**Background**

Parents of children who can sit but not yet walk often buy a walker, then a separate rocker a few months later. We want one product that is both: a baby walker that rolls on wheels and changes into a rocker. It sits in the middle of the price range, so cost matters but does not override safety.

**Goals**

- Carry a child from about 6 months up to 12 kg.
- One adult changes the mode with the child out, without tools and with as few loose items as possible.
- At least three seat heights, spread over 40 mm or more. The lowest point of the seat is never under 180 mm from the floor on wheels.
- As a rocker, it swings 8 to 15 degrees each way, returns to level and stops by itself at the ends. The child's feet need a rest that bears a standing child.
- Put away on its wheels, it is no more than 420 mm high.
- A play panel with a steering toy, keys, lights and sound, run on AA cells behind a door that needs a tool.

**Constraints**

- 60,000 a year.
- On wheels, at most 800 mm long and 720 mm wide, to pass inside doors. At most 6 kg.
- The seat holds 300 N at every height without collapse. The backrest takes 100 N rearward at its top.
- Changing the height takes two separate actions. No release needs more than 40 N from a hand.
- EN 1273, including its step test. Toy parts stay on under a 90 N pull. No gaps of 5 to 12 mm where a child's fingers reach.
- Dry indoor use on hard floors and carpet, wiped with a damp cloth.
- The maker moulds nursery goods and has a tube shop and a sewing room. There is money for two large moulds (pieces over 400 mm), and there is no welding.

---

**One base, two floors**

The walker needs a wide ring on wheels and the rocker needs two long curved runners. Clip-on runners would leave two loose pieces, each about half a metre long. A rigid ring with a curved underside would need all its castors lifted out of the way. I split the ring lengthwise instead. Each half is a C-shaped channel hinged on a steel rail. Laid flat, the halves form the ring; turned up 90 degrees, each stands on its long curved edge. Each turn lifts four castors off the floor together.

The rails lie 430 mm apart. Flat, the runner's edge is 108 mm outside its rail, so the ring is 2 x (215 + 108) = 646 mm wide, or 650 mm over the runners' rubber strips. The arms splay 6 degrees, and with their tip caps pulled out the length is about 716 mm.

The two halves are the same moulding, turned 180 degrees. That uses one large mould, and the tray takes the other. A sliding cap on each arm closes the ring. One arm of each half gets a cap with two pegs and the other a cap with two holes, so pegs always face holes. The pegs only align the halves. They do not hook, and the rails and leg frames keep the halves from spreading.

**Rocking that comes back**

With the seat about 290 mm up, I take the common centre of mass as 450 mm above the floor. A 500 mm runner radius would leave only 50 mm of lever to bring it back. I use 1,000 mm: 17 kg x 9.81 x 0.55 m x sin 9.7° gives about 15 N m at the end of the swing, for weight over the runner's middle. The seat's centre is 80 mm behind that, so a 12 kg child moves the common centre back 12 x 80 / 17 = 56 mm, and the rocker settles about 6 degrees rearward (56 / 550). A round bump beyond each end of the arc stands 4.8 mm outside the runner's circle and meets the floor at 9.7 degrees.

Bare polypropylene may slide on a smooth floor, so two rubber strips, 12 mm wide and 2 mm thick, lie end to end under each runner. Glue doesn't hold on polypropylene, so each strip has seven plugs that snap through holes in the runner's wall. The strips cover the bumps too. On the arc alone they would let the swing run on to 11 degrees.

Eight castors stay on the base. A hanging wheel reaches 24 + 25 = 49 mm below its swivel axis, and the runner's edge is 51 mm away. With the strip's 2 mm that leaves 4 mm on a hard floor, so the wheels can still brush a carpet.

**Holding the halves**

On wheels, the castor axes stand about 50 mm outboard and 72 mm inboard of the rail, so weight hardly tries to turn a half. On edge, the runner bears on its rim, 22 mm inside the rail's axis. With 300 N in the seat and 50 N of product, each half sees 175 N x 22 mm = 3.9 N m. If the lock pins took all of it, two pins at 8 mm radius would carry about 240 N each, or 40 MPa on the rail's 1 mm wall.

Each 6 mm pin drops into one of two holes 90 degrees apart. Its spring gives about 15 N fitted and 30 N after the 8 mm pull (1.9 N/mm). The two knobs of a half are 544 mm apart and must be pulled together. Moulded length strays from steel length, so the pin's guide lets it lean along the rail to find its hole. Two 4 mm roll pins through the rail stop the half at both ends of its swing.

The rail is 16 x 1 mm tube. Even with its whole 150 N at mid-span between saddles 530 mm apart, it sees 19.9 N m / 166 mm³ = 120 MPa, against 235 for S235.

**Height from a single lock**

Four telescopic legs would mean four locks to release together. Two crossed U-shaped tube frames need one. The inner frame pivots in acetal feet fixed to the rails, and the outer frame's feet slide. Its rear crossbar turns under the tray, while the front one travels in a carriage along a notched track. Three notches lower the seat in steps of about 24 and 26 mm. Past the last notch the frame folds, and the crossbars sink 150 mm at the rear and 154 mm at the front.

The price is a strong pull on the lock. At the lowest notch the seat falls about 1.45 mm for each millimetre of carriage travel, so 300 N becomes 435 N. As the frame settles I estimate 550 N. The carriage loads the front crossbar at mid-span: 550 N x 392 mm / 4 = 54 N m. With a 1 mm wall that is 324 MPa and the tube yields. With 2 mm it is 196 MPa. The outer frame is held near its ends and keeps the 1 mm wall.

The latch tooth bears on 2 x 7.25 x 4 = 58 mm² of the polypropylene track, or 9.5 MPa at 550 N. The tray ties the crossbars together. Its wings open the skirt that would carry this pull, so a spar about 50 mm deep runs under each side from the rear crossbar to the nose.

An oblong button, 22 x 40 mm, works the latch. Crosswise it meets two ribs of the track. Turned 90 degrees it passes between them and can be pressed 7.5 mm, at about 24 N. A torsion spring turns it back, so every release takes both actions.

**What the child touches**

The cloth seat hangs in a 243 mm well on eight moulded studs that snap under the well's wall. The backrest is foam round a ribbed polypropylene stiffener, whose three tongues stand in the tray. A quilted mat on six acetal hooks spans the rails for the feet, and comes off for walking.

The play panel clips into a recess in the tray. Keys and clear domes have flanges under the panel, so a pull cannot draw them out without breaking the flange. Each key lands on two posts after 0.45 mm, which keeps most of a slap off the switch. The handset's skirt ends 4 mm above the panel, as a gap of 8 mm would take a finger. The steering column is 43 mm high: at 39 mm the turned steering toy would pass 10 mm from the clear domes, and now it passes nearly 14 mm away. Its two grips end 2 x (18 - 11) = 14 mm apart. Two AA cells in series give 3 V. One captive M3 screw holds the door.

**Making it**

At 60,000 a year, moulding pays for every plastic piece: polypropylene for base, tray and wheels, acetal for the feet, sliders, carriage, latch, castor bodies and mat hooks, ABS for the toy and SAN for its clear domes. One cavity must give 120,000 base halves; at about a minute each that is 2,000 hours. Most walls stay near 2 to 2.5 mm, with draft and mostly thinner ribs.

Tubes are bent, pierced and powder coated, then riveted, so nothing is welded. The rails are drilled after coating, which keeps paint out of the pin holes. Pins and castor stems are cold headed. Cloth is die cut and sewn. The runners' strips are moulded flat in thermoplastic rubber and bend as they go on. Each is about 280 mm long, so they need no large mould, and the same moulding, turned end for end, serves both ends of a runner. The holes for their plugs are drilled in a jig. Screws, rivets, roll pins, switches, speaker and cells are bought.

Assembly starts with the crossed frames. Rails with feet and sliders follow, then the base halves with their strips and locks, closed by screwed pivot plates. Then come the castors, the carriage on the front crossbar, the tray, the rest of the height lock, the seat, the toy and the mat.

**Check against the brief**

- 12 kg child, 300 N in the seat: the steel holds, at 196 MPa or less. Tray and track are to be tested, with a proof load at the lowest height, because creep in the polypropylene lets the frame settle further.
- Backrest, 100 N: to be tested. I estimate about 20 MPa in the stiffener, and the tray's slot corners may whiten.
- Standing child on the mat: to be tested. A taut mat pulls the rails inward with more than the child's weight, so that pull must first be worked out from its sag.
- Mode change: no tools, and the mat is the one loose item. Whether one adult can pull two knobs 544 mm apart and turn the half is to be tested.
- Heights: met, three over 49 mm at the rear and 51 mm at the front.
- Lowest seat point: met at all three seat heights, with about 230 mm at the lowest on wheels. Folded for storage, it hangs at about 130 mm.
- Rocking: missed with a child seated. The stops stand 9.7 degrees each way from level, but the rocker settles about 6 degrees rearward, which leaves only about 4 degrees that way. Before sale the seat must come 80 mm forward, over the runner's middle. The folded sliders have only about 27 mm free ahead of them, so the frames cannot just move along: their front feet must be fixed and the rear ones slide, with the swing checked at every seat height.
- Put away: met, about 380 mm high.
- Footprint: met, 716 x 650 mm.
- Mass: met, 5.1 kg.
- Two actions for height: met. Past the lowest notch no further catch stops the fold, so the parent must hold the tray. Before sale the track needs a second catch there, with its own release, drop-tested with 12 kg in the seat.
- Release forces: not shown. The springs take 30 N a knob and 24 N at the button, of 40 N allowed, but friction of the loaded pins and tooth comes on top and has to be measured. The caps' catches, at an estimated 12 N, are to be tested.
- AA cells behind a door that needs a tool: met.
- Lights and sound: missed. The board has its switches and the speaker is wired to it, but the lamps and the sound circuit are still to be designed, with their current from 3 V and the loudness at a child's ear.
- 90 N pull: to be tested, above all on the panel's two hooks.
- EN 1273 step test: missed. The base has no friction pads, and its empty sockets are in the wrong place for them. The nearest stand 158 mm ahead of the middle, but the walker tips forward only when the wheels 95 mm ahead leave the step, and by then those sockets are past its edge. Pads must hang behind these wheels, from a rim that is 71 mm up. Their places on every side, their height and their grip have to be worked out and tried on a step before sale.
- Rest of EN 1273: not shown. Stability, strength and the crushing points between the leg frames have to be checked against it.
- Finger gaps: met for a seated child, with 4 mm under the toy handset, and nearly 14 mm between the turned steering toy and the clear domes. Some grooves between the domes, keys and column are narrower than 12 mm, but only in their lowest 8 mm, which is too shallow to trap a finger. The track's 10.5 mm slot is under the tray, out of a seated child's reach. A child beside the product can reach it, and in rocker mode also the base's sixteen empty sockets, 6.5 mm wide and open toward the middle: the slot needs a cover, and the sockets must be closed.
- Carpet and damp wiping: open. To clear a carpet when rocking, the castors must sit further from the runner's edge or get a shorter trail. Wiping is to be tested, above all on the rails' bare hole edges.
- Price: not costed.

Whether the plugs hold the strips on the runners through wear and damp wiping is to be tested. The model does not have the open changes yet: it still has the seat behind the runner's middle, and it lacks the track's second catch, the step pads, the lamps, the sound circuit, the castors' extra room and the mended finger gaps.

design.py (build123d, millimetres) builds the pieces and their assembly, and ends with product, the parts list, where each made piece names the folder of its shop programs. Its other words: bodies: what moves as one, the first standing still; joins: how the copies of a body hold; joints: a tree, each at 0 in the pose drawn; stops: copies that meet at the end of a range; loops: pins that close a linkage; rocks: how it rocks; springs: their two ends; cables: drawn only; order: each copy with the way it comes from, and how far; show: about six seconds of the product at work; limbs: a latch, tab or flap that bends as part of its piece; carries: the load of its use; yearly: how many are made in a year; spec: the ratings, loads, sizes and flows of such a product. Part 1 of 3:

FILE: design.py
"""Baby walker whose two base halves turn up into rocker runners. It stands as a rocker, at full height, facing +x."""
from functools import cache
from math import acos, asin, atan2, cos, degrees, dist, hypot, radians, sin, sqrt, tan

from build123d import *


WALL, PLAY, DRAFT = 2.4, 0.25, 0.6
TUBE, TUBE_WALL, INNER_WALL, BEND_R = 16, 1, 2, 80  # the inner frame takes the height lock's pull at mid-span
SEAT_R = TUBE / 2 + PLAY  # every moulded seat of a tube
RIVET, RIVET_HOLE, AXLE, AXLE_HOLE = 6, 6.2, 5, 5.2  # semi-tubular rivets, which don't swell in their joints; drawn solid
PILOT = {2.2: 1.8, 2.9: 2.4, 4.2: 3.5}  # at the mouth, for ISO 7049 tapping screws
GATE_RELIEF = 0.7  # room for a gate's vestige in the piece that it faces

# Base half: x along the rail, y from the runner to the tips, z from the rim to the crown
RAIL_Y, RAIL_Z, RAIL_END, RAIL_DEPTH = 215, 108, 288.5, 22
RUNNER_R, RUNNER_ARC, CORNER_R, SPLAY, TIP = 1000, 14, 125, 6, 264
BASE_W = 75
CHANNEL = [(0.5, -10), (-2.4, 45, 20), (-31, 45, 10), (-39, 40, 5), (-46, 47, 8), (2.4 - BASE_W, 47, 17), (-0.5 - BASE_W, -10)]
BUMP_AT, BUMP_R, BUMP_H = (258, 62), 32, 32
TREAD_T, TREAD_W, TREAD_END = 2, 12, 275  # the rubber strip ends past the place where a bump meets the floor
PLUG_HOLE, RUN_PLUGS, BUMP_PLUG = 4.2, (0.8, 3.6, 6, 8.4, 11, 13.3), 16  # degrees, between the ribs
RAIL_UP = RAIL_Z + TREAD_T  # from the floor, as the runners stand on their strips
RUN_RIBS, ARM_RIBS = (2.4, 4.8, 9.5, 12.4), (69, 98)  # degrees, mm
RUN_CASTOR, ARM_CASTOR, CASTOR_IN = 7.2, 38, (51, 39)
LOCK_X, LOCK_STROKE, LOCK_D, COLLAR_D, GUIDE_TOP = 272, 8, 6, 11, 54
COLLAR_Z, COLLAR_H, LOCK_SPRING, LOCK_COIL = RAIL_DEPTH + TUBE / 2, 3, 19, (8.8, 0.9)
COLLAR_TOP = COLLAR_Z + COLLAR_H
LOCK_FLOAT, END_PLAY = 1.5, 1.1  # each way along the rail, as the moulding's length strays from the steel's
STOP_X, STOP_D, STOP_L, STOP_PROUD, BOX_W = 256, 4, 24, 0.5, 16  # the stop pin passes both walls of the rail
PLATE_SCREWS, PLATE_WELL = [(240, RAIL_Z - BOX_W), (295, 81), (274, 144.4)], 9
PLATE_RIB, PLATE_BEAMS = 13, [((261, 87.8), (270.5, 141)), ((283, 83.4), (277.5, 141))]  # carry the rail when the base lies flat
PLATE = [(216, 102, 5), (236, 74, 14), (262, 88, 16), (296, 68, 5), (316, 95, 5), (287, 121, 16), (284, 155, 10), (262, 155, 8), (246, 119, 25)]
CAP_FROM, CAP_TRAVEL, CAP_WALL, CAP_PLAY, TAB_L = 23, 56, 2.2, 0.3, 12
PEGS, PEG_Z, PEG_NECK, PEG_HEAD, PEG_HOLE = (-12, -63), 22, 5.5, 9, 11
CATCH_AT, CATCH, CATCH_SLIT, CATCH_TOOTH, CATCH_BEND = (-24.7, 96, 45), (10, 23), 3, (6.5, 1.4), 5  # a tongue in the arm's crown, under the cap
CATCH_RAMP = 35  # degrees: it keeps the cap in, and yields to a hand's pull
WHEEL_D, WHEEL_W, WHEEL_GAP, TRAIL, AXLE_DROP = 50, 11, 15.6, 24, 46
STEM_D, STEM_IN, SLEEVE_D, SLEEVE_L = 8, 22, 13, 34

# Scissor frame, seen from the side
WASHER_T = 1.6  # two nylon washers M6 part the frames at each hub
INNER_Y, FOOT_X, LEG_END, SLIDER_UP = RAIL_Y - TUBE - 2 * WASHER_T, -160, 10, 24
SHIN, THIGH, INNER_UP, INNER_ANGLE, KNEE = 74, 94, 196, 45, 15
OUTER_LOW, OUTER_UP = 171, 206
FOOT_L, SLIDER_L, CHEEK = 26, 30, 2.8
HUB_D, HUB_H, HUB_SEAT = 42, 20, 13
HUB_Y, HUB_TUBE = (RAIL_Y + INNER_Y) / 2, (RAIL_Y - INNER_Y) / 2

# Tray: z from its rim
TRAY_TILT, TRAY_WALL, DECK, FLANK_DRAFT, SHOULDER_R = 2, 2.5, 57, 4, 17
FLANK = [(-256, -165, 90), (300, -165), (300, 165), (-256, 165, 90), (-276, 0, 500)]
NOSE_X, NOSE_R, BUMPER_H, BONNET_L, BONNET_R = 247, 340, 22, 58, 110
WINGS = [(145, 142, 76, 59), (-192, 138, 58, 56)]  # centre, half length, radius
BADGE_AT, BADGE_SLOPE, BADGE = (222, 0, 43.1), 35, (8, 23)
REAR_BAR, SADDLE_Y, SADDLE_SCREW, SADDLE_TOP = (-218, -4), 124, 17, 19
RECESS = [(56, -128, 16), (122, -128, 50), (174, -46, 140), (174, 46, 140), (122, 128, 50), (56, 128, 16)]
RECESS_Z, HOOK_AT, CRADLES, GLIDE_Y = 34, (100, 112), (112, 139), 100
CRADLE_T, SPAR_T = (2, 2.8), 1.6  # each outer cradle runs on to the nose as a spar, since the wings open the skirt

# Height lock: x from the front crossbar, z from the track's floor
BAR_UP, CARRIAGE, CARRIAGE_W, CARRIAGE_H = 13, (-14, 33), 34, 25.5
LATCH_X, LATCH_STROKE, TOOTH, NECK, FLOOR = 22, 7.5, (8, 25), (15, 10), 4
TRACK_W, TRACK_ENDS, TRACK_RIB, TRACK_RIB_Y, TRACK_SCREW_Y = 56, (18, 26), 6.5, 14.4, 18
TRACK_BLEND = 10  # the beams take the scissor's pull into the end blocks on this radius
HEIGHT_STEPS, FOLD = (0, 5.5, 11), 29.5  # degrees that the inner frame has sunk
BUTTON, BUTTON_WELL, LATCH_COIL = (22, 40, 14), (17, 7), (10, 0.9)
LUG, BUTTON_RIB = (5.1, 2.5), (5.3, 4.5)  # the corners of the latch's lugs and of the button's ribs, which the safety spring's legs bear on
SAFETY_R, SAFETY_WIRE, SAFETY_PITCH, SAFETY_TURNS, SAFETY_LEGS, SAFETY_FREE = 4, 0.7, 0.8, 6, (5, 6.5), 60

# Seat: about the middle of the opening, z from the tray's rim
SEAT_X, BAND_R, BAND_SEAM, SEAM_AT, CLOTH, BAND_Z, SEAT_BOTTOM = -80, 118, 0.1, 155, 1.5, (8, 63), -80
WELL_R, WELL_Z, STUD_Z, STUDS = 121.5, 28, 43, (0, 35, -35, 90, -90, 130, -130, 180)
STUD_PLATE, STUD_NECK, STUD_HEAD, STUD_BARB = (20, 24), 4, (12, 2.2), 1.3
CUP_EDGE, CUP_GORES, SEAM_ALLOWANCE = 18, 6, 10
BACK_R, BACK_T, BACK_ARC, BACK_LEAN = 133, 27, 130, 8
BACK_H, BACK_SLOPE, CREST_R, CREST_EDGE = 69, 20, 600, 10.5  # the crest, seen from the side, at the seat's middle
STIFFENER_R, STIFFENER_ARC, STIFFENER_H, STIFFENER_RIB = 132, 54, 76, 6.5
TONGUES, TONGUE_W, TONGUE_L, RIB_PITCH, BACK_HOOKS, BACK_HOOK_W = (-56, 0, 56), 44, 24, 18, (-94, 94), 14
TAG, TAG_W = [(-6, 0), (0, 0, 2), (0, 22)], 44  # its folded foot is sewn to the crest
GUSSET_R, GUSSET_RISE, GUSSET_W, GUSSET_WAIST = 70, 54, (80, 72), 17
MAT = [(-220, -175, 20), (199, -175, 5), (230, 0, 700), (199, 175, 5), (-220, 175, 20)]
MAT_T, MAT_UP, CLIPS, CLIP_W, CLIP_REACH = 3, 5, (-186, -10, 188), 21, 37
STRAP_W, STRAP_L, STRAP_T, STRAP_R, STRAP_FOLD = 15, 26, 1, 1.9, 188
CLIP_T, CLIP_MOUTH, MOUTH_ANGLE = 3.8, 15, -45  # the mouth looks down and inward, so that the mat pulls the hook home

# Toy: z from the tray's deck
TOY_SIDE = [(50, 132, 20), (78, 132, 5), (88, 142, 14), (128, 142, 60), (186, 50, 170)]  # it steps in behind the dome
TOY = [(x, -y, r) for x, y, r in TOY_SIDE] + TOY_SIDE[::-1]
TOY_H, TOY_WALL, MOUND_H, KEY_FLANGE, KEY_GAP, HANDSET_UP = 20, 2, 8, 1.2, 0.5, 4  # no finger fits under the handset
DOME_AT, DOME_D, ROUND_KEY_AT, ROUND_KEY_D, RED_KEYS, RED_KEY = (97, -94), 38, (101, -44), 20, [(147, -70), (147, 70)], (16, 22)
KEYS, KEY_STROKE, KEY_POST = [DOME_AT, ROUND_KEY_AT, *RED_KEYS], 0.45, 3.2  # past the switch's click the board gives, until the key lands on its two posts
LENSES, LENS_D = [(158, -19), (158, 19)], 30
COLUMN_X, COLUMN_H, YOKE_Z, YOKE_D, YOKE_H, PIVOT_D = 118, 43, 63, 38, 10, 12
GRIP = [(-1, 31, 19), (29, 18, 11)]  # the balls at a grip's two ends; a finger passes freely between the two grips
GATE_POST, CAP_GATE, YOKE_GATE = 2, (9.5, 0), (-9, 10)  # the yoke's halves and its cap are each filled through a post inside
HANDSET_AT, HANDSET_FEET, SPEAKER_AT = (110, 84), 19, (77, 84)
POWER_AT, POWER_WELL = (126, 35), (18, 12)  # the on/off switch stands in a finger well behind the column
POWER, LEVER, POWER_TRAVEL, POWER_PINS, POWER_HOLE = (8.5, 3.7, 3.5), (2, 1.5, 5), 2, (-2.5, 0, 2.5), 0.9  # slide switch, 0.5 A
BOARD = [(88, -106, 4), (122, -106, 4), (156, -78, 4), (166, -20, 4), (166, 20, 4), (156, 78, 4), (134, 78, 4), (134, 42, 4), (88, 42, 4)]
BOARD_Z, BOARD_T, BOARD_PASS, SWITCH_H, SWITCH_TRAVEL = 7, 1.6, 4.5, 7, 0.25
BOARD_SCREWS, CASE_SCREWS = [(120, -56), (122, -87), (146, -47), (146, 47)], [(84, 119), (66, -40)]
SUPPLY_PADS, SPEAKER_PADS, PAD_PITCH = (96, -24), (96, 30), 8  # the middles of two pairs of pads
CELL_X, CELL_PITCH, CELL_L, CELL_DROP, BAY = 92, 15.6, 50.3, 9, (33, 74, 17)  # two AA cells, IEC R6
CELL_NUB, CELL_PLAY = 1.2, 0.8
DOOR_SCREW_Y, DOOR_TONGUE, INSERT, KEEPER = 42.5, (12, 4.5), (4, 4), (6, 0.5)
CONTACT_T, CONTACT_W, CONTACT_R, CONTACT_FOLDS, CONTACT_Y, CONTACT_BAR, CONTACT_HOLE = 0.3, 7, 1.2, (78, 45), 33, 2.8, 2.4
CONTACT_FREE = 9  # degrees that a leaf leans further into the bay without its cell: 5 N on the shortest cell, 8 N on the longest


# ---- Shapes that many pieces use

def outline(points, inset=0):
    """A face from corners (x, y) or (x, y, radius), its rim moved in by inset."""
    face = Face(Wire.make_polygon([p[:2] for p in points]))
    for x, y, *r in points:
        if r:
            face = face.fillet_2d(r[0], [face.vertices().sort_by_distance((x, y, 0))[0]])
    face = Face(face.outer_wire().offset_2d(-inset, Kind.INTERSECTION)) if inset else face
    return face if face.normal_at().Z > 0 else -face


def spun(*points, arc=360):
    """A profile (r, z) or (r, z, radius), turned about z."""
    return Solid.revolve(Plane.XZ * outline(points), arc, Axis.Z)


def prism(face, z0, z1, draft=DRAFT, edge=0):
    """A face at z0 that narrows by the draft toward z1, where its edge may be round."""
    solid = Solid.extrude(face, (0, 0, abs(z1 - z0)))
    solid = solid.draft(solid.faces().sort_by(Axis.Z)[1:-1], Plane.XY, draft) if draft else solid
    solid = solid.fillet(edge, solid.faces().sort_by(Axis.Z)[-1].edges()) if edge else solid
    return Pos(0, 0, z0) * (solid if z1 > z0 else solid.mirror(Plane.XY))


def block(x0, x1, y0, y1, z0, z1, r=0, draft=DRAFT, edge=0):
    corner = (r,) if r else ()
    return prism(outline([(x0, y0, *corner), (x1, y0, *corner), (x1, y1, *corner), (x0, y1, *corner)]), z0, z1, draft, edge)


def post(d, z0, z1, at=(0, 0), draft=0):
    """A round post, d across at z0, that widens by the draft toward its root at z1."""
    return Pos(*at) * spun((0, z0), (d / 2, z0), (d / 2 + abs(z1 - z0) * tan(radians(draft)), z1), (0, z1))


def cored(d, mouth, end, at=(0, 0)):
    """A hole, d across at its mouth, that narrows by the draft."""
    return post(d, mouth, end, at, -DRAFT)


def fin(a, b, tip, root, thick=1.2):
    """A rib from a to b, thick at its tip and drafted toward its root."""
    wide = thick / 2 + abs(root - tip) * tan(radians(DRAFT))
    wedge = Plane.YZ * outline([(-thick / 2, tip), (thick / 2, tip), (wide, root), (-wide, root)])
    return Location((*a, 0), degrees(atan2(b[1] - a[1], b[0] - a[0]))) * Solid.extrude(wedge, (dist(a, b), 0, 0))


def arch(r, z, down, x0, x1):
    """A drafted U along x: round above its centre at z, and open down to the given level."""
    wide = r + (z - down) * tan(radians(1))
    edges = [Edge.make_three_point_arc((r, z), (0, z + r), (-r, z)), *Wire.make_polygon([(-r, z), (-wide, down), (wide, down), (r, z)], close=False).edges()]
    return Solid.extrude(Plane.YZ.offset(x0) * Face(Wire(edges)), (x1 - x0, 0, 0))


def tube(outside, bore, length):
    return spun((bore / 2, 0), (outside / 2, 0), (outside / 2, length), (bore / 2, length))


def polar(r, angle, about=(0, 0)):
    return about[0] + r * cos(radians(angle)), about[1] + r * sin(radians(angle))


ALONG_X, ALONG_Y, FLIP = Rot(0, 90, 0), Rot(-90, 0, 0), Rot(180, 0, 0)  # turn z onto x, onto y, upside down


# ---- Base

CORNER = polar(RUNNER_R - CORNER_R, RUNNER_ARC - 90, (0, RUNNER_R))


def on_run(angle):
    """A place on the outer rim: x points outward, y along the rim toward the tip."""
    return Location((0, RUNNER_R, 0), angle - 90) * Pos(RUNNER_R, 0)


def on_corner(angle):
    return Location((*CORNER, 0), angle - 90) * Pos(CORNER_R, 0)


def inboard(place, by):
    return tuple((place * Pos(-by, 0)).position)[:2]


ARM = on_corner(90 - SPLAY)
PLUGS = [place * Pos(0, 0, TREAD_W / 2) * Rot(0, 90, 0) for place in [on_run(a) for a in RUN_PLUGS] + [Location((*BUMP_AT, 0), BUMP_PLUG - 90) * Pos(BUMP_R, 0)]]  # z points out of the wall
CASTORS = [inboard(on_run(RUN_CASTOR), CASTOR_IN[0]), inboard(ARM * Pos(0, ARM_CASTOR), CASTOR_IN[1])]


@cache
def section(inset, rim=0):
    return Plane.XZ * outline(CHANNEL, inset).split(Plane.XZ.offset(-rim), Keep.BOTTOM)


def past_tip(y):
    """All beyond a drafted end face at y."""
    return Pos(0, y) * Rot(DRAFT, 0, 0) * block(150, 450, 0, 100, -20, 80, draft=0)


@cache
def channel(inset, rim=0):
    """The front half of the C: runner, corner, arm, and the bump that ends the rocking."""
    with BuildPart() as body:
        revolve(on_run(0) * section(inset, rim), Axis((0, RUNNER_R, 0), (0, 0, 1)), RUNNER_ARC)
        revolve(on_corner(RUNNER_ARC) * section(inset, rim), Axis((*CORNER, 0), (0, 0, 1)), 90 - SPLAY - RUNNER_ARC)
        extrude(ARM * section(inset, rim), 150, dir=ARM.y_axis.direction)
        add(past_tip(TIP - inset), mode=Mode.SUBTRACT)
        r = BUMP_R - inset
        add(Pos(*BUMP_AT) * spun((0, rim), (r - 0.06 * rim, rim), (r - 2, BUMP_H - inset, 20 - inset), (0, BUMP_H - inset)))
    return body.part


def rail_window():
    """Where the rail passes the inner wall and lies in its saddles."""
    slot = Pos(0, RAIL_Z) * arch(SEAT_R, RAIL_DEPTH, -1, 213, RAIL_END + END_PLAY)
    return slot.fuse(block(213, 234, RAIL_Z - 13, RAIL_Z, -1, RAIL_DEPTH + SEAT_R))


CATCH_ROOT, CATCH_FACE = ARM * Pos(*CATCH_AT), CAP_FROM + CAP_TRAVEL - CAP_PLAY - CATCH_AT[1]


def catch_slit():
    """The U that frees the catch's tongue."""
    w, l, s = CATCH[0] / 2, CATCH[1], CATCH_SLIT
    return CATCH_ROOT * prism(outline([(w + s, 0), (w, 0), (w, -l), (-w, -l), (-w, 0), (-w - s, 0), (-w - s, -l - 2.4), (w + s, -l - 2.4)]), -5, 1, 0)


def catch_tooth():
    """The cap rides out over its ramp, and is then held by its square face until a thumb presses it down."""
    w, h = CATCH_TOOTH
    profile = outline([(0.3 - CATCH[1], -1), (CATCH_FACE, -1), (CATCH_FACE, h), (0.3 - CATCH[1] + h / tan(radians(CATCH_RAMP)), h), (0.3 - CATCH[1], 0)])
    return CATCH_ROOT * Solid.extrude(Plane.YZ.offset(-w / 2) * profile, (w, 0, 0))

def make_base_half():
    top, end, clear = 46, RAIL_END + END_PLAY + 1.2, PLATE_RIB + 0.5
    web = fin((0, 0), (-BASE_W, 0), 5, top, 1.1)
    arched = web.cut(Pos(-BASE_W / 2, -5) * ALONG_Y * post(54, 0, 10))
    ribs = [on_run(a) for a in RUN_RIBS] + [ARM * Pos(0, a) for a in ARM_RIBS]
    sockets = [inboard(ribs[2], 43), inboard(ribs[3], 38), inboard(ribs[4], 44), inboard(on_corner(68), 27)]  # empty, and too near the ends for stair pads
    braced = [inboard(ribs[1], CASTOR_IN[0]), sockets[0], inboard(ARM, 36), sockets[2]]
    bosses = [(9.5, 6.5, 2, p) for p in sockets] + [(6.5, 3.5, 6, (LOCK_X, 70))] + [(8.4, PILOT[4.2], PLATE_WELL, p) for p in PLATE_SCREWS]
    side = STOP_D / 2 * sqrt(2)
    with BuildPart() as inside:
        add([p * arched for p in ribs] + [on_run(RUN_CASTOR) * web, ARM * Pos(0, ARM_CASTOR) * web])
        add([fin((PLATE_SCREWS[0][0] + 3, RAIL_Z + y), (335, RAIL_Z + y), clear, top) for y in (-BOX_W, BOX_W)])
        add([ARM * fin((0, 0), (-BASE_W, 0), clear, top), *[fin((x, 20), (x, RAIL_Z - BOX_W), clear + 1, top) for x in (BUMP_AT[0] + 2, LOCK_X)]])
        add([fin((x, RAIL_Z - BOX_W), (x, RAIL_Z + BOX_W), PLATE_WELL + 1.5, top, t) for x, t in ((STOP_X, 2.8), (LOCK_X, 2.2), (end, 1.8))])
        add([fin(CASTORS[k // 2], p, 6, top, 1.6) for k, p in enumerate(braced)])  # brace the castors' sockets
        add([post(d, z, top, p, DRAFT) for d, _, z, p in bosses] + [post(12.5, 0, top, p, DRAFT) for p in CASTORS])
        add(Pos(LOCK_X, RAIL_Z) * block(-8.1 - LOCK_FLOAT, 8.1 + LOCK_FLOAT, -8.1, 8.1, top, COLLAR_Z - 2, 7.5))
        add(Solid.extrude(Plane.YZ.offset(STOP_X - 2) * Pos(RAIL_Z, RAIL_DEPTH) * outline([(0, side), (-15, side - 15), (-15.2, -20), (15.2, -20), (15, side - 15)]), (4, 0, 0)), mode=Mode.SUBTRACT)  # the stop pin's quarter turn
        add(Pos(0, RAIL_Z) * arch(SEAT_R, RAIL_DEPTH + 2, 0, STOP_X - 2, STOP_X + 2), mode=Mode.SUBTRACT)  # and its tail's
        add([cored(bore, z, top, p) for _, bore, z, p in bosses], mode=Mode.SUBTRACT)
        add([Pos(*p) * spun((0, 0), (3.9, 0), (3.9, STEM_IN), (3.5, STEM_IN), (3.2, top), (0, top)) for p in CASTORS], mode=Mode.SUBTRACT)
        add(channel(WALL / 2), mode=Mode.INTERSECT)
    with BuildPart() as half:
        add([channel(0), post(16.4, GUIDE_TOP, 36, (LOCK_X, RAIL_Z), DRAFT)])
        add(channel(WALL, -1), mode=Mode.SUBTRACT)
        add(inside.part)
        add(rail_window(), mode=Mode.SUBTRACT)
        seat, stop = COLLAR_TOP + LOCK_SPRING, COLLAR_TOP + LOCK_STROKE
        with Locations((LOCK_X, RAIL_Z)):  # the collar's guide is close across the rail, and lets the pin lean along it to find its hole
            add(block(-5.83 - LOCK_FLOAT, 5.83 + LOCK_FLOAT, -5.83, 5.83, 20, stop, 5.6), mode=Mode.SUBTRACT)
            add(spun((0, stop), (4.9, stop), (4.75, seat), (3.15, seat), (3.15, 60), (0, 60)), mode=Mode.SUBTRACT)
        add(catch_slit(), mode=Mode.SUBTRACT)
        add([p * post(PLUG_HOLE, -5, 2) for p in PLUGS], mode=Mode.SUBTRACT)  # drilled, for the rubber strips
        add(catch_tooth())
        barb = Plane.YZ * Pos(CAP_FROM + TAB_L + CAP_TRAVEL, 0) * outline([(0, 1), (0, -1.4), (1.5, -1.4), (10, 0), (10, 1)])  # stops the cap's tab
        add([ARM * Pos(x, 0) * Solid.extrude(barb, (1.8, 0, 0)) for x in (-2.1, 0.3 - BASE_W)])
        mirror(about=Plane.YZ)
        add((on_run(0) * arched) & (on_run(0) * Pos(0, 2) * Solid.extrude(section(WALL / 2), (0, -4, 0))))
    return half.part


def make_right_strip():
    """Moulded flat in rubber, drawn bent round half the runner and over its bump, which so keeps its angle. Its plugs snap through the wall."""
    plug = spun((0, 1), (2, 1), (2, -3.2), (2.7, -3.2), (1.4, -5.4), (0, -5.4))
    with BuildPart() as tread:
        add(channel(-TREAD_T))
        add(block(0.2, TREAD_END, -TREAD_T - 1, 60, -1, TREAD_W, draft=0), mode=Mode.INTERSECT)
        add(channel(0), mode=Mode.SUBTRACT)
        add([p * plug for p in PLUGS])
    return tread.part


def make_left_strip():
    """The same moulding, turned end for end and bent the other way."""
    return make_right_strip().mirror(Plane.YZ)


CAP_END = ARM.inverse() * Pos((ARM * Pos(0, (TIP - ARM.position.Y) / cos(radians(SPLAY)))).position.X, TIP + CAP_WALL + 0.3, PEG_Z)  # the crest of the end face


def beyond_cap():
    """All beyond the cap's end face, which is drafted both ways from the pegs."""
    back = 40 * tan(radians(DRAFT))
    return CAP_END * Solid.extrude(Plane.YZ.offset(-100) * outline([(0, 0), (-back, 40), (30, 40), (30, -40), (-back, -40)]), (120, 0, 0))


def cap_body(inset, rim=0):
    return Pos(0, CAP_FROM) * Solid.extrude(section(inset, rim), (0, 125, 0))


def cap_sleeve():
    """In the arm's coordinates. It slides out to meet the other half's cap."""
    with BuildPart() as cap:
        add(cap_body(-CAP_PLAY - CAP_WALL, -0.2))
        add(beyond_cap(), mode=Mode.SUBTRACT)
        add(cap_body(-CAP_PLAY, -1).cut(ARM.inverse() * past_tip(TIP)), mode=Mode.SUBTRACT)
        add([block(x, x + 7, CAP_FROM, CAP_FROM + TAB_L, -0.2, -2.6, draft=0) for x in (-4.5, -2.5 - BASE_W)])
        w, h = CATCH_TOOTH
        add(Pos(*CATCH_AT) * block(-w / 2 - 0.6, w / 2 + 0.6, -CATCH[1], CATCH_FACE + 1, -1, h + 0.1, draft=0), mode=Mode.SUBTRACT)  # the catch rests here while the cap is in
    return cap.part


def make_socket_cap():
    with BuildPart() as cap:
        add(cap_sleeve())
        with BuildSketch(Plane.XZ.offset(-150)):
            with Locations(*[(x * cos(radians(SPLAY)), PEG_Z) for x in PEGS]):
                Circle(PEG_HOLE / 2)
        extrude(amount=50, mode=Mode.SUBTRACT)
    return cap.part

def make_peg_cap():
    peg = ALONG_Y * spun((0, -1), (PEG_NECK / 2, -1), (PEG_NECK / 2, 4.6), (PEG_HEAD / 2, 5.2), (PEG_HEAD / 2, 7, 1), (0, 7))
    with BuildPart() as cap:
        add(cap_sleeve())
        add([CAP_END * Pos(x, 0) * peg for x in PEGS])
    return cap.part.mirror(Plane.YZ)


def make_right_plate():
    """Two beams with a saddle each run from the top screw to a rib between the other two."""
    with BuildPart() as plate:
        with BuildSketch():
            add(outline(PLATE))
        extrude(amount=-WALL)
        add([fin(a, b, RAIL_DEPTH - 4, 0, 1.8) for a, b in PLATE_BEAMS])
        add([block(200, 320, RAIL_Z + s * 11, RAIL_Z + s * 50, RAIL_DEPTH, PLATE_RIB) for s in (1, -1)], mode=Mode.SUBTRACT)
        add(Pos(0, RAIL_Z, RAIL_DEPTH) * ALONG_X * post(2 * SEAT_R, 200, 300), mode=Mode.SUBTRACT)
        add([fin(*PLATE_SCREWS[:2], PLATE_RIB, 0, 2), *[post(12.4, PLATE_RIB, 0, p, 1) for p in PLATE_SCREWS]])
        well = [(0, -3), (4.5, -3), (4.3, PLATE_WELL - WALL), (2.25, PLATE_WELL - WALL), (2.25, PLATE_WELL), (4.4, PLATE_WELL), (4.5, PLATE_RIB), (0, PLATE_RIB)]
        add([Pos(*p) * spun(*well) for p in PLATE_SCREWS], mode=Mode.SUBTRACT)
    return plate.part


def make_left_plate():
    return make_right_plate().mirror(Plane.YZ)


KNOB_TOP, PIN_TOP = GUIDE_TOP + 12, GUIDE_TOP + 8


def make_knob():
    t = KNOB_TOP
    with BuildPart() as knob:
        with BuildSketch(Plane.XZ):
            add(outline([(0, t - 1), (13.5, t - 1), (14.5, t), (18.4, t, 2), (18.5, t - 4), (11.6, t - 4, 2), (11.3, 47.5), (9.3, 47.5), (9, t - 4),
                         (5.4, t - 4), (5.2, GUIDE_TOP + 0.3), (2.94, GUIDE_TOP + 0.3), (2.86, PIN_TOP), (0, PIN_TOP)]))
        revolve(axis=Axis.Z)
    return knob.part


LOCK_PIN = [(0, COLLAR_Z - 7), (1.6, COLLAR_Z - 7), (LOCK_D / 2, COLLAR_Z - 4.5), (LOCK_D / 2, COLLAR_Z), (COLLAR_D / 2, COLLAR_Z), (COLLAR_D / 2, COLLAR_TOP),
            (LOCK_D / 2, COLLAR_TOP), (LOCK_D / 2, PIN_TOP - 0.5), (2.5, PIN_TOP), (0, PIN_TOP)]
STEM = [(0, -SLEEVE_L - 2.9), (5.6, -SLEEVE_L - 2.9), (6, -SLEEVE_L - 2.5), (6, -SLEEVE_L - 0.4), (STEM_D / 2, -SLEEVE_L - 0.4), (STEM_D / 2, STEM_IN - 0.4), (3.6, STEM_IN), (0, STEM_IN)]


def make_lock_pin():
    return spun(*LOCK_PIN)


def make_lock_spring():
    return tube(LOCK_COIL[0], LOCK_COIL[0] - 2 * LOCK_COIL[1], LOCK_SPRING)


def make_stem():
    return spun(*STEM)


def make_castor_body():
    """z is the axle, x the way up the stem."""
    half, lift = WHEEL_GAP / 2 - PLAY, AXLE_DROP - SLEEVE_L - 0.2
    with BuildPart() as body:
        add([prism(outline([(-4, -3.5, 2), (4, -5, 2), (lift + 22, TRAIL - 4), (lift + 3, TRAIL - 4)]), 0, z, 0) for z in (1.9, -1.9)])
        add(spun((0, -half), (5.4, -half), (5.6, 0), (5.4, half), (0, half)))
        add(Pos(0, TRAIL) * ALONG_X * post(SLEEVE_D, lift, lift + SLEEVE_L))
        add([post(AXLE_HOLE, -10, 10), Pos(0, TRAIL) * ALONG_X * post(STEM_D + 0.3, 0, 50)], mode=Mode.SUBTRACT)
    return body.part


WHEEL_HUB = WHEEL_W - 3.5


def make_wheel():
    r, w = WHEEL_D / 2, WHEEL_W
    with BuildPart() as wheel:
        with BuildSketch(Plane.XZ):
            add(outline([(AXLE_HOLE / 2, 0), (5, 0), (5.1, WHEEL_HUB - 2), (6.8, WHEEL_HUB - 1), (7, w - 2), (r - 2.4, w - 3), (r - 2.2, 0.5), (r, 0.5),
                         (r - 0.2, w - 1, 2.5), (4.9, w, 0.8), (4.7, WHEEL_HUB), (AXLE_HOLE / 2, WHEEL_HUB)]))
        revolve(axis=Axis.Z)
        add([fin(polar(4.8, a), polar(r - 1.5, a), 3, w - 1.8) for a in range(0, 360, 60)])
    return wheel.part


# ---- Frame

def scissor(sunk):
    """Hub, slider pin, rear and front crossbar (x, z) when the inner frame has sunk by an angle."""
    hub = polar(THIGH, INNER_ANGLE - sunk, polar(SHIN, INNER_ANGLE + KNEE - sunk, (FOOT_X, RAIL_UP)))
    slope = degrees(asin((hub[1] - RAIL_UP - SLIDER_UP) / OUTER_LOW))
    return hub, polar(OUTER_LOW, -slope, hub), polar(OUTER_UP, 180 - slope, hub), polar(INNER_UP, INNER_ANGLE - sunk, hub)


HUB, SLIDER, REAR, FRONT = scissor(0)
OUTER = Pos(HUB[0], 0, HUB[1]) * Rot(0, -degrees(atan2(REAR[1] - HUB[1], REAR[0] - HUB[0])), 0)
INNER = Pos(HUB[0], 0, HUB[1]) * Rot(0, -INNER_ANGLE, 0)
TRAY = Pos(REAR[0], 0, REAR[1]) * Rot(0, -TRAY_TILT, 0) * Pos(-REAR_BAR[0], 0, -REAR_BAR[1])
BAR_X, _, BAR_Z = (TRAY.inverse() * Pos(FRONT[0], 0, FRONT[1])).position


def carriage_travel(sunk):
    return sqrt(dist(*scissor(sunk)[2:]) ** 2 - (BAR_Z - REAR_BAR[1]) ** 2) - (BAR_X - REAR_BAR[0])


NOTCHES, TRAVEL = [carriage_travel(a) for a in HEIGHT_STEPS], carriage_travel(FOLD)
# Holes of the right rail: x, angle about the rail from +y toward +z, diameter, through both walls. The foot's lies level, where the rail's bending doesn't strain it.
RAIL_HOLES = [*[(s * LOCK_X, a, LOCK_D + 0.4, False) for s in (1, -1) for a in (90, 180)], *[(s * STOP_X, -45, STOP_D, True) for s in (1, -1)], (FOOT_X, 0, RIVET_HOLE, True)]


def make_rail():
    with BuildPart() as rail:
        add(Pos(-RAIL_END, 0) * ALONG_X * tube(TUBE, TUBE - 2 * TUBE_WALL, 2 * RAIL_END))
        add([Pos(x, 0) * Rot(a - 90, 0, 0) * post(d, -TUBE * through, TUBE) for x, a, d, through in RAIL_HOLES], mode=Mode.SUBTRACT)
    return rail.part


def make_left_rail():
    return make_rail().mirror(Plane.XZ)


def leg_frame(side, y, pivot, wall):
    """A U of tube through the points (x, z) of one side, with the hub at x = 0."""
    points = [(x, -y, z) for x, z in side] + [(x, y, z) for x, z in side[::-1]]
    with BuildPart() as frame:
        with BuildLine() as path:
            FilletPolyline(*points, radius=BEND_R)
        with BuildSketch(Plane(points[0], x_dir=(0, 1, 0), z_dir=Vector(points[1]) - Vector(points[0]))):
            Circle(TUBE / 2)
            Circle(TUBE / 2 - wall, mode=Mode.SUBTRACT)
        sweep(path=path.wire())
        add([Pos(x, 0, z) * ALONG_Y * post(RIVET_HOLE, -300, 300) for x, z in ((0, 0), pivot)], mode=Mode.SUBTRACT)
    return frame.part


def make_outer_frame():
    return leg_frame([(-OUTER_LOW - LEG_END, 0), (OUTER_UP, 0)], RAIL_Y, (-OUTER_LOW, 0), TUBE_WALL)


def make_inner_frame():
    return leg_frame([polar(-SHIN - LEG_END, KNEE, (-THIGH, 0)), (-THIGH, 0), (INNER_UP, 0)], INNER_Y, polar(-SHIN, KNEE, (-THIGH, 0)), INNER_WALL)


FOOT_IN, SLEEVE_R = RAIL_Y - INNER_Y + SEAT_R + CHEEK, SEAT_R + CHEEK


def make_foot():
    """z is the rail, x points to the leg and y up."""
    r = SLEEVE_R
    with BuildPart() as foot:
        with BuildSketch(mode=Mode.PRIVATE) as shape:
            Circle(r)
            add(outline([(SEAT_R, 0), (SEAT_R, -15.6, 5), (FOOT_IN, -15.6, 6), (FOOT_IN, r), (FOOT_IN - CHEEK, r), (FOOT_IN - CHEEK, -13.2, 3), (r - 0.4, -13.2, 2.5), (r - 0.4, 0)]))
        add([prism(shape.sketch.face(), 0, s * FOOT_L / 2) for s in (1, -1)])
        add([post(2 * SEAT_R - 0.2, 0, s * FOOT_L / 2, draft=DRAFT) for s in (1, -1)], mode=Mode.SUBTRACT)
        add(ALONG_X * post(RIVET_HOLE, -20, 40), mode=Mode.SUBTRACT)
    return foot.part


def make_slider():
    """z runs back along the rail from the closed front face, y is up."""
    r, top = SLEEVE_R + 0.2, SLIDER_UP + 11
    with BuildPart() as slider:
        add(prism(outline([(-r, top), (-r, -r, r - 0.2), (r, -r, r - 0.2), (r, top)]), 0, SLIDER_L))
        fillet(slider.faces().sort_by(Axis.Z)[-1].edges().sort_by(Axis.Y)[-1], 5)
        add(block(-SEAT_R - 0.3, SEAT_R + 0.3, 0, top + 5, SLIDER_L, 2).cut(post(2 * r - 1.2, SLIDER_L, 0, draft=DRAFT)), mode=Mode.SUBTRACT)
        add([post(2 * SEAT_R + 0.1, SLIDER_L / 2, z, draft=DRAFT) for z in (0, SLIDER_L)], mode=Mode.SUBTRACT)
        add(Pos(0, SLIDER_UP, SLIDER_L / 2 + 1) * ALONG_X * post(RIVET_HOLE, -20, 20), mode=Mode.SUBTRACT)
    return slider.part


def hub_notch():
    return arch(SEAT_R, HUB_TUBE, -1, -30, 30)


def make_outer_hub():
    r = HUB_D / 2
    with BuildPart() as hub:
        with BuildSketch(Plane.XZ):
            add(outline([(r - 2.2, 0.1), (r, 0.1), (r - 0.5, HUB_H + 2, 2.5), (6, HUB_H + 2.5), (5.6, HUB_H),
                         (RIVET_HOLE / 2, HUB_H), (RIVET_HOLE / 2, 16), (7, 16), (7.9, HUB_H + 0.2), (r - 2.7, HUB_H - 0.2)]))
        revolve(axis=Axis.Z)
        add(hub_notch(), mode=Mode.SUBTRACT)
    return hub.part


def make_inner_hub():
    r = HUB_D / 2
    with BuildPart() as hub:
        add(arch(HUB_H - HUB_TUBE, HUB_TUBE, 0.1, -30, 30) & post(2 * r + 6, 25, 0, draft=1))
        add(spun((0, 0.1), (r, 0.1), (r - 0.4, 13, 4), (0, 13)))
        add(post(HUB_SEAT, HUB_H, 14, draft=25))
        add([spun((0, 0), (r - 2.2, 0), (r - 2.6, 10.8, 2), (0, 10.8)), hub_notch(), post(RIVET_HOLE, 0, 30)], mode=Mode.SUBTRACT)
    return hub.part


# ---- Tray and height lock

@cache
def hull(inset):
    """The tray's body with its four wings, inset from the outer face."""
    low = -inset / 4
    with BuildPart() as body:
        with BuildSketch(Plane.XZ.shift_origin((NOSE_X - NOSE_R, 0, 0))):  # bumper and bonnet
            with BuildLine():
                bonnet = RadiusArc((NOSE_R - 3, BUMPER_H), (NOSE_R - BONNET_L - 14, DECK + 4), -BONNET_R)
                Polyline(bonnet @ 1, (NOSE_R - 100, 80), (-10, 80), (-10, -11), (NOSE_R + 1.5, -11), bonnet @ 0)
            make_face()
            if inset:
                offset(amount=-inset, kind=Kind.INTERSECTION)
            split(bisect_by=Plane.YZ, keep=Keep.TOP)
        revolve(axis=Axis((NOSE_X - NOSE_R, 0, 0), (0, 0, 1)))
        add(prism(outline(FLANK, inset - 0.2), -3, DECK - inset, FLANK_DRAFT, SHOULDER_R - inset), mode=Mode.INTERSECT)
        for x, y, long, r in WINGS:
            with BuildSketch(Plane.XZ, mode=Mode.PRIVATE) as oval:
                Ellipse(long - inset, r - inset)
                split(bisect_by=Plane.XZ, keep=Keep.TOP)
            add([Pos(x, s * y, -8) * Solid.revolve(oval.sketch.face(), 360, Axis.X) for s in (1, -1)])
        split(bisect_by=Plane.XY.offset(low), keep=Keep.TOP)
    return body.part


TRACK = Pos(BAR_X, 0, BAR_Z - BAR_UP)
TRACK_FROM, TRACK_TO, TRACK_TOP = CARRIAGE[0] - TRACK_ENDS[0], CARRIAGE[1] + TRAVEL + TRACK_ENDS[1], CARRIAGE_H + PLAY
TRACK_SCREWS = [(x, s * TRACK_SCREW_Y) for x in (TRACK_FROM + 9, TRACK_TO - 17) for s in (1, -1)]
SADDLE_SCREWS = [(REAR_BAR[0] + a * SADDLE_SCREW, s * SADDLE_Y) for s in (1, -1) for a in (1, -1)]
SEAT = Pos(SEAT_X, 0)


def seat_well(grow=0, z0=WELL_Z, z1=DECK + 1):
    return post(2 * (WELL_R + grow) + 2 * (z0 - STUD_Z) * tan(radians(DRAFT)), z0, z1, (SEAT_X, 0), DRAFT)


def toy_recess(grow=0):
    return prism(outline(RECESS, -grow), DECK - grow / 2, RECESS_Z - grow, 3, 5 + grow)


def stud_slots():
    """For each stud a slot down the seat wall, and behind it a window in the deck; the stud fills both."""
    wall, (w, t) = WELL_R + TRAY_WALL, STUD_HEAD
    slot = block(WELL_R - 1, wall + 1, -STUD_NECK / 2 - 0.3, STUD_NECK / 2 + 0.3, DECK + 1, STUD_Z)
    window = block(wall - 0.4, wall + t + STUD_BARB + 0.3, -w / 2 - 0.3, w / 2 + 0.3, DECK + 1, DECK - TRAY_WALL, draft=0)
    return [SEAT * Rot(0, 0, a) * cut for a in STUDS for cut in (slot, window)]


def rear_arc(arc, *profile):
    """A profile (r, z) turned about the seat's middle, by arc to each side of the rear."""
    return Rot(0, 0, 180 - arc) * spun(*profile, arc=2 * arc)


def strips(solid, ys, wide):
    """What lies of a solid in strips along x."""
    return [solid & block(-200, 0, y - wide / 2, y + wide / 2, -50, 150, draft=0) for y in ys]

def tongue_slots(z0, z1):
    """The stiffener's three tongues and two hooks pass through these."""
    ring = lambda inner, outer: rear_arc(60, *[(STIFFENER_R + r, z) for r, z in ((inner, z0), (outer, z0), (outer, z1), (inner, z1))])
    t = WALL / 2 + 0.2
    return strips(ring(-t, t + STIFFENER_RIB), TONGUES, TONGUE_W + 0.6) + strips(ring(-t - 1.2, t), BACK_HOOKS, BACK_HOOK_W + 0.6)


def make_tray():
    roof, under, bar = DECK - 1, TRACK.position.Z + TRACK_TOP, REAR_BAR[1] + SEAT_R
    track_screws, cradles = [(BAR_X + x, y) for x, y in TRACK_SCREWS], [(s * y, t) for y, t in zip(CRADLES, CRADLE_T) for s in (1, -1)]
    with BuildPart() as inside:
        add([post(8.4, SADDLE_TOP, roof, p, DRAFT) for p in SADDLE_SCREWS])
        add([fin((-280, y), (REAR_BAR[0] + 20, y), 0, roof, t) for y, t in cradles])  # take the rear crossbar's pull
        add([fin((REAR_BAR[0], y), (NOSE_X, y), bar, roof, SPAR_T) for y in (CRADLES[1], -CRADLES[1])])  # carry it past the seat and the wings
        add([fin(*[(REAR_BAR[0], s * y) for y in CRADLES], bar, roof, 1.6) for s in (1, -1)])
        add([fin((BAR_X - 12, y), (BAR_X + TRAVEL + 12, y), BAR_Z + SEAT_R + 0.05, roof, 2) for y in (GLIDE_Y, -GLIDE_Y)])  # ride on the front crossbar
        add([fin(a, b, SADDLE_TOP + 1, roof) for a, b in (SADDLE_SCREWS[:2], SADDLE_SCREWS[2:])])
        add([post(8.4, under, RECESS_Z + 2, p, DRAFT) for p in track_screws[:2]] + [post(8.4, under, roof, p, DRAFT) for p in track_screws[2:]])
        add([fin(a, b, under, roof, 2) for a, b in zip([(x, y * 0.88) for x, y in track_screws[:2]], [(x, y * 0.88) for x, y in track_screws[2:]])])  # bear on the carriage
        add([fin((x, -200), (x, 200), RECESS_Z - 14, roof) for x in (85, 135)])
        backing = [180 + degrees(asin((y + s * RIB_PITCH) / STIFFENER_R)) for y in TONGUES for s in (1, -1)]  # these ribs bear the tongues' ends
        add([SEAT * fin(polar(WELL_R + 1, a), polar(STIFFENER_R - WALL / 2 - 0.3, a), DECK - TONGUE_L, roof, 1.6) for a in backing])
        add([cored(PILOT[4.2], SADDLE_TOP, roof, p) for p in SADDLE_SCREWS] + [cored(PILOT[4.2], under, roof, p) for p in track_screws], mode=Mode.SUBTRACT)
        add(hull(TRAY_WALL / 2), mode=Mode.INTERSECT)
    with BuildPart() as tray:
        add(hull(0))
        add((Pos(*BADGE_AT) * Solid.extrude(Pos(0, 0, -12) * Face(Wire([Edge.make_ellipse(*BADGE)])), (0, 0, 24))).split(Plane(BADGE_AT, z_dir=(sin(radians(BADGE_SLOPE)), 0, cos(radians(BADGE_SLOPE)))), Keep.BOTTOM))
        add(hull(TRAY_WALL), mode=Mode.SUBTRACT)
        add([inside.part, seat_well(TRAY_WALL, z1=roof), toy_recess(TRAY_WALL)])
        add([seat_well(z0=WELL_Z - 1), toy_recess()], mode=Mode.SUBTRACT)
        add([fin((REAR_BAR[0] - 20, y), (REAR_BAR[0] + 20, y), REAR_BAR[1] - 4, 0, t - 0.2) for y, t in cradles])
        add(Pos(REAR_BAR[0], 0) * Rot(0, 0, 90) * arch(SEAT_R, REAR_BAR[1], -20, -CRADLES[1] - 2, CRADLES[1] + 2), mode=Mode.SUBTRACT)
        add(stud_slots() + [SEAT * slot for slot in tongue_slots(DECK - TRAY_WALL, DECK + 1)], mode=Mode.SUBTRACT)
        add([Pos(HOOK_AT[0], s * (HOOK_AT[1] - 0.4)) * block(-6.6, 6.6, -2, 2, RECESS_Z - 4, RECESS_Z + 1, draft=0) for s in (1, -1)], mode=Mode.SUBTRACT)
        add(Pos(TOY_SIDE[0][0], 0) * block(-1, 2.6, -3, 3, DECK, DECK - GATE_RELIEF, 1), mode=Mode.SUBTRACT)  # under the gate of the toy's top
    return tray.part


def saddle_hollow():
    return FLIP * Rot(0, 0, 90) * arch(SEAT_R, 0, REAR_BAR[1] - SADDLE_TOP - 1, -12, 12)


def make_saddle():
    top = SADDLE_TOP - REAR_BAR[1]
    with BuildPart() as saddle:
        add(FLIP * Rot(0, 0, 90) * arch(SEAT_R + 2.8, 0, -top, -12, 12))
        add(block(-23, 23, -12, 12, top, top - 3, draft=0))
        add(block(-23, 23, -9, 9, top, -15, 5), mode=Mode.INTERSECT)
        add([saddle_hollow(), *[post(4.5, 0, 30, (s * SADDLE_SCREW, 0)) for s in (1, -1)]], mode=Mode.SUBTRACT)
    return saddle.part


def track_body(inset):
    """Two end blocks, two beams under the crossbar and the channel of the carriage between them."""
    i, w, low = inset, TRACK_W / 2, -FLOOR - TRACK_RIB
    ends, half = (CARRIAGE[0] - i - 0.3, CARRIAGE[1] + TRAVEL + i + 0.3), CARRIAGE_W / 2 + 0.6 + i
    with BuildPart() as body:
        add(block(TRACK_FROM + i, TRACK_TO - i, i - w, w - i, low - i / 10, TRACK_TOP - i, 6 - i))
        add(block(*ends, -TRACK_W, TRACK_W, 28, BAR_UP - SEAT_R - i, edge=TRACK_BLEND + i), mode=Mode.SUBTRACT)
        add(block(*ends, -half, half, 28, -i * FLOOR / WALL), mode=Mode.SUBTRACT)
    return body.part


def make_track():
    with BuildPart() as track:
        add(track_body(0))
        add(track_body(WALL), mode=Mode.SUBTRACT)
        add([fin((CARRIAGE[0] - 1, y), (CARRIAGE[1] + TRAVEL + 1, y), -FLOOR - TRACK_RIB, -1, 2) for y in (TRACK_RIB_Y, -TRACK_RIB_Y)])  # the crosswise button meets these
        with BuildSketch():
            with Locations((LATCH_X + TRAVEL / 2, 0)):
                Rectangle(TRAVEL + NECK[0] + 1, NECK[1] + 2 * PLAY)
            with Locations(*[(LATCH_X + x, 0) for x in NOTCHES]):
                Rectangle(TOOTH[0] + 2 * PLAY, TOOTH[1] + 2 * PLAY)
        extrude(amount=-FLOOR, taper=DRAFT, mode=Mode.SUBTRACT)  # drafted like the tooth, which so bears with its whole depth
        add([post(4.5, 15, 30, p) for p in TRACK_SCREWS], mode=Mode.SUBTRACT)
    return track.part


def carriage_bore():
    return Pos(0, 0, BAR_UP) * ALONG_Y * post(TUBE + 0.3, -40, 40)


def carriage_mouth():
    """A little narrower than the crossbar, which clips in through it."""
    return Rot(0, 0, 90) * arch(TUBE / 2 - 0.6, BAR_UP, -1, -22, 22)


def make_carriage():
    w, roof = CARRIAGE_W / 2, CARRIAGE_H - WALL
    with BuildPart() as carriage:
        add(block(*CARRIAGE, -w, w, 0, CARRIAGE_H, 3))
        add([block(x0, x1, WALL - w, w - WALL, 0, roof, 1) for x0, x1 in ((CARRIAGE[0] + WALL, 11), (LATCH_X - 8.2, LATCH_X + 8.2))], mode=Mode.SUBTRACT)
        add(block(LATCH_X - 2, LATCH_X + 2, WALL - w - GATE_RELIEF, w - WALL + GATE_RELIEF, 0, roof, 0.6), mode=Mode.SUBTRACT)  # passes the latch's gate, either way round
        add([carriage_bore(), carriage_mouth()], mode=Mode.SUBTRACT)
        add(Pos(LATCH_X, 0, roof - 3) * tube(7.6, 5, 3))  # centres the spring
    return carriage.part


BUTTON_Z, SPIGOT, LATCH_SPRING = -FLOOR - TRACK_RIB - 1, BUTTON_WELL[1] + WALL + PLAY, CARRIAGE_H - 2 * WALL

def make_latch():
    with BuildPart() as latch:
        add(block(-7.85, 7.85, -14.25, 14.25, 0, 10, 1.2))
        add([block(-l / 2, l / 2, -w / 2, w / 2, 0, z, 0.6) for (l, w), z in ((TOOTH, -FLOOR), (NECK, BUTTON_Z))])
        add(post(5.85, BUTTON_Z - SPIGOT, BUTTON_Z, draft=DRAFT))
        add([block(s * LUG[0], s * (NECK[0] / 2 - 0.2), -LUG[1], LUG[1], BUTTON_Z, BUTTON_Z - 3, draft=0) for s in (1, -1)])  # one stops the button, one holds its spring
        add([block(-5.7, 5.7, -12, 12, 10, WALL, 1), block(-1.7, 1.7, -10.2, 10.2, 3, -1.6, 1), block(-5, 5, -2.6, 2.6, 3, BUTTON_Z + WALL, 1), cored(PILOT[2.9], BUTTON_Z - SPIGOT, 0)], mode=Mode.SUBTRACT)
    return latch.part


def make_latch_spring():
    return tube(LATCH_COIL[0], LATCH_COIL[0] - 2 * LATCH_COIL[1], LATCH_SPRING)


def make_button():
    """It can be pressed only while it is held along the track; let go, its spring turns it back across the track's ribs."""
    (l, w, h), (bore, deep) = BUTTON, BUTTON_WELL
    rib = block(BUTTON_RIB[0], bore / 2 + 0.5, LUG[1], BUTTON_RIB[1], -deep, -0.3)
    with BuildPart() as button:
        add(block(-l / 2, l / 2, -w / 2, w / 2, -h, 0, 10.5, 1))
        add(block(2 - l / 2, l / 2 - 2, 2 - w / 2, w / 2 - 2, -h, -WALL, 8.5, 1), mode=Mode.SUBTRACT)
        add(post(bore + 3.8, -deep - WALL, -1, draft=DRAFT))
        add([cored(bore, 0, -deep), post(6.3, -h, 0)], mode=Mode.SUBTRACT)
        add([rib, Rot(0, 0, -90) * rib.mirror(Plane.XZ)])  # meet the latch's lug at both ends of the quarter turn
    return button.part


def safety_wire():
    """The spring's centre line from its lower tip up: a leg on the button's rib, left-hand coils, a leg on the latch's lug."""
    leaves = lambda x, y, way: degrees(atan2(y, x) + way * acos((SAFETY_R + SAFETY_WIRE / 2) / hypot(x, y)))
    start, end = leaves(*BUTTON_RIB, -1), leaves(-LUG[0], LUG[1], 1)
    turns = SAFETY_TURNS + (start - end) % 360 / 360
    coil = Location((0, 0, 0.8 - BUTTON_WELL[1]), start) * Edge.make_helix(SAFETY_PITCH, turns * SAFETY_PITCH, SAFETY_R, lefthand=True)
    return Edge.make_line(coil @ 0 - (coil % 0) * SAFETY_LEGS[1], coil @ 0), coil, Edge.make_line(coil @ 1, coil @ 1 + (coil % 1) * SAFETY_LEGS[0])


def make_safety_spring():
    with BuildPart() as spring:
        for run in safety_wire():
            with BuildSketch(Plane(run @ 0, z_dir=run % 0)):
                Circle(SAFETY_WIRE / 2)
            sweep(path=run, is_frenet=True)
    return spring.part


# ---- Seat and mat

def make_seat_band():
    """Its ends are lapped and sewn between two rear studs; drawn butted"""
    with BuildPart() as band:
        with BuildSketch(Plane.XZ.rotated((0, 0, SEAM_AT + BAND_SEAM))):
            with Locations((BAND_R, BAND_Z[0])):
                Rectangle(CLOTH, BAND_Z[1] - BAND_Z[0], align=Align.MIN)
        revolve(axis=Axis.Z, revolution_arc=360 - 2 * BAND_SEAM)
    return band.part


def bowl_section(inset, top):
    rim = [(BAND_R, top + 20), (BAND_R, 0, 60), (74, SEAT_BOTTOM, 60), (-20, SEAT_BOTTOM), (-20, top + 20)]
    return (outline(rim, inset) & outline([(0, top), (200, top), (200, -200), (0, -200)])).faces()[0]


def seat_bowl(inset, top=WELL_Z):
    return Solid.revolve(Plane.XZ * bowl_section(inset, top), 360, Axis.Z)


def make_seat_cup():
    with BuildPart() as cup:
        add(seat_bowl(0))
        add(seat_bowl(CLOTH, WELL_Z + 1), mode=Mode.SUBTRACT)
        split(bisect_by=Plane.YZ.offset(CUP_EDGE), keep=Keep.BOTTOM)  # its edge is the back of both leg holes; sewn gores drawn as one
    return cup.part


def folded(path, thick, y0, y1):
    """A strip along a path (x, z, radius), its thickness on the left of the path, from y0 to y1."""
    with BuildSketch(Plane.XZ.offset(-y0)) as profile:
        with BuildLine():
            FilletPolyline(*[p[:2] for p in path], radius=[p[2] for p in path[1:-1]])
            offset(amount=thick, side=Side.LEFT)
        make_face()
    return Solid.extrude(profile.sketch.face(), (0, y1 - y0, 0))


GUSSET_X = sqrt(BAND_R**2 - (GUSSET_W[1] / 2) ** 2) + 0.4
GUSSET = [(-22, SEAT_BOTTOM - CLOTH), (GUSSET_X - (-SEAT_BOTTOM + CLOTH) / tan(radians(GUSSET_RISE)), SEAT_BOTTOM - CLOTH, GUSSET_R), (GUSSET_X, 0, 30), (GUSSET_X, WELL_Z)]


def make_gusset():
    wide, narrow = (w / 2 for w in GUSSET_W)
    with BuildPart() as gusset:
        add(folded(GUSSET, CLOTH, -wide, wide))
        add(prism(outline([(-30, -wide), (0, -wide), (GUSSET_WAIST, -narrow), (130, -narrow), (130, narrow), (GUSSET_WAIST, narrow), (0, wide), (-30, wide)]), -100, 50, 0), mode=Mode.INTERSECT)
    return gusset.part


def make_stud():
    """An upright T, about the seat's middle: its plate is sewn to the band, and its head ends in a leg that snaps under the seat wall."""
    inner, back, (w, t), low = BAND_R + CLOTH, WELL_R + TRAY_WALL + 0.3, STUD_HEAD, WELL_Z - 0.3
    plate = outline([(inner, DECK), (inner, DECK - STUD_PLATE[1]), (inner + 1.4, DECK - STUD_PLATE[1]), (inner + 1.4, DECK)])
    head = outline([(back, DECK), (back, low), (back - STUD_BARB, low), (back + 0.4, low - 5), (back + t, low - 5), (back + t, DECK)])
    neck = outline([(inner + 1, DECK), (inner + 1, STUD_Z), (back + 1, STUD_Z), (back + 1, DECK)])
    with BuildPart() as stud:
        add([prism(face, 0, s * wide / 2) for face, wide in ((plate, STUD_PLATE[0]), (head, w), (neck, STUD_NECK)) for s in (1, -1)])
    return stud.part


LEAN, CREST = Rot(0, -BACK_LEAN, 0), Pos(0, 0, BACK_H) * Rot(0, BACK_SLOPE, 0) * Pos(0, 0, -CREST_R)


def back_ring(wide, z0, z1, arc, draft, r=BACK_R):
    with BuildSketch() as plan:
        SlotArc(CenterArc((0, 0), r, 180 - arc, 2 * arc, mode=Mode.PRIVATE), wide)
    return prism(plan.sketch.face(), z0, z1, draft)
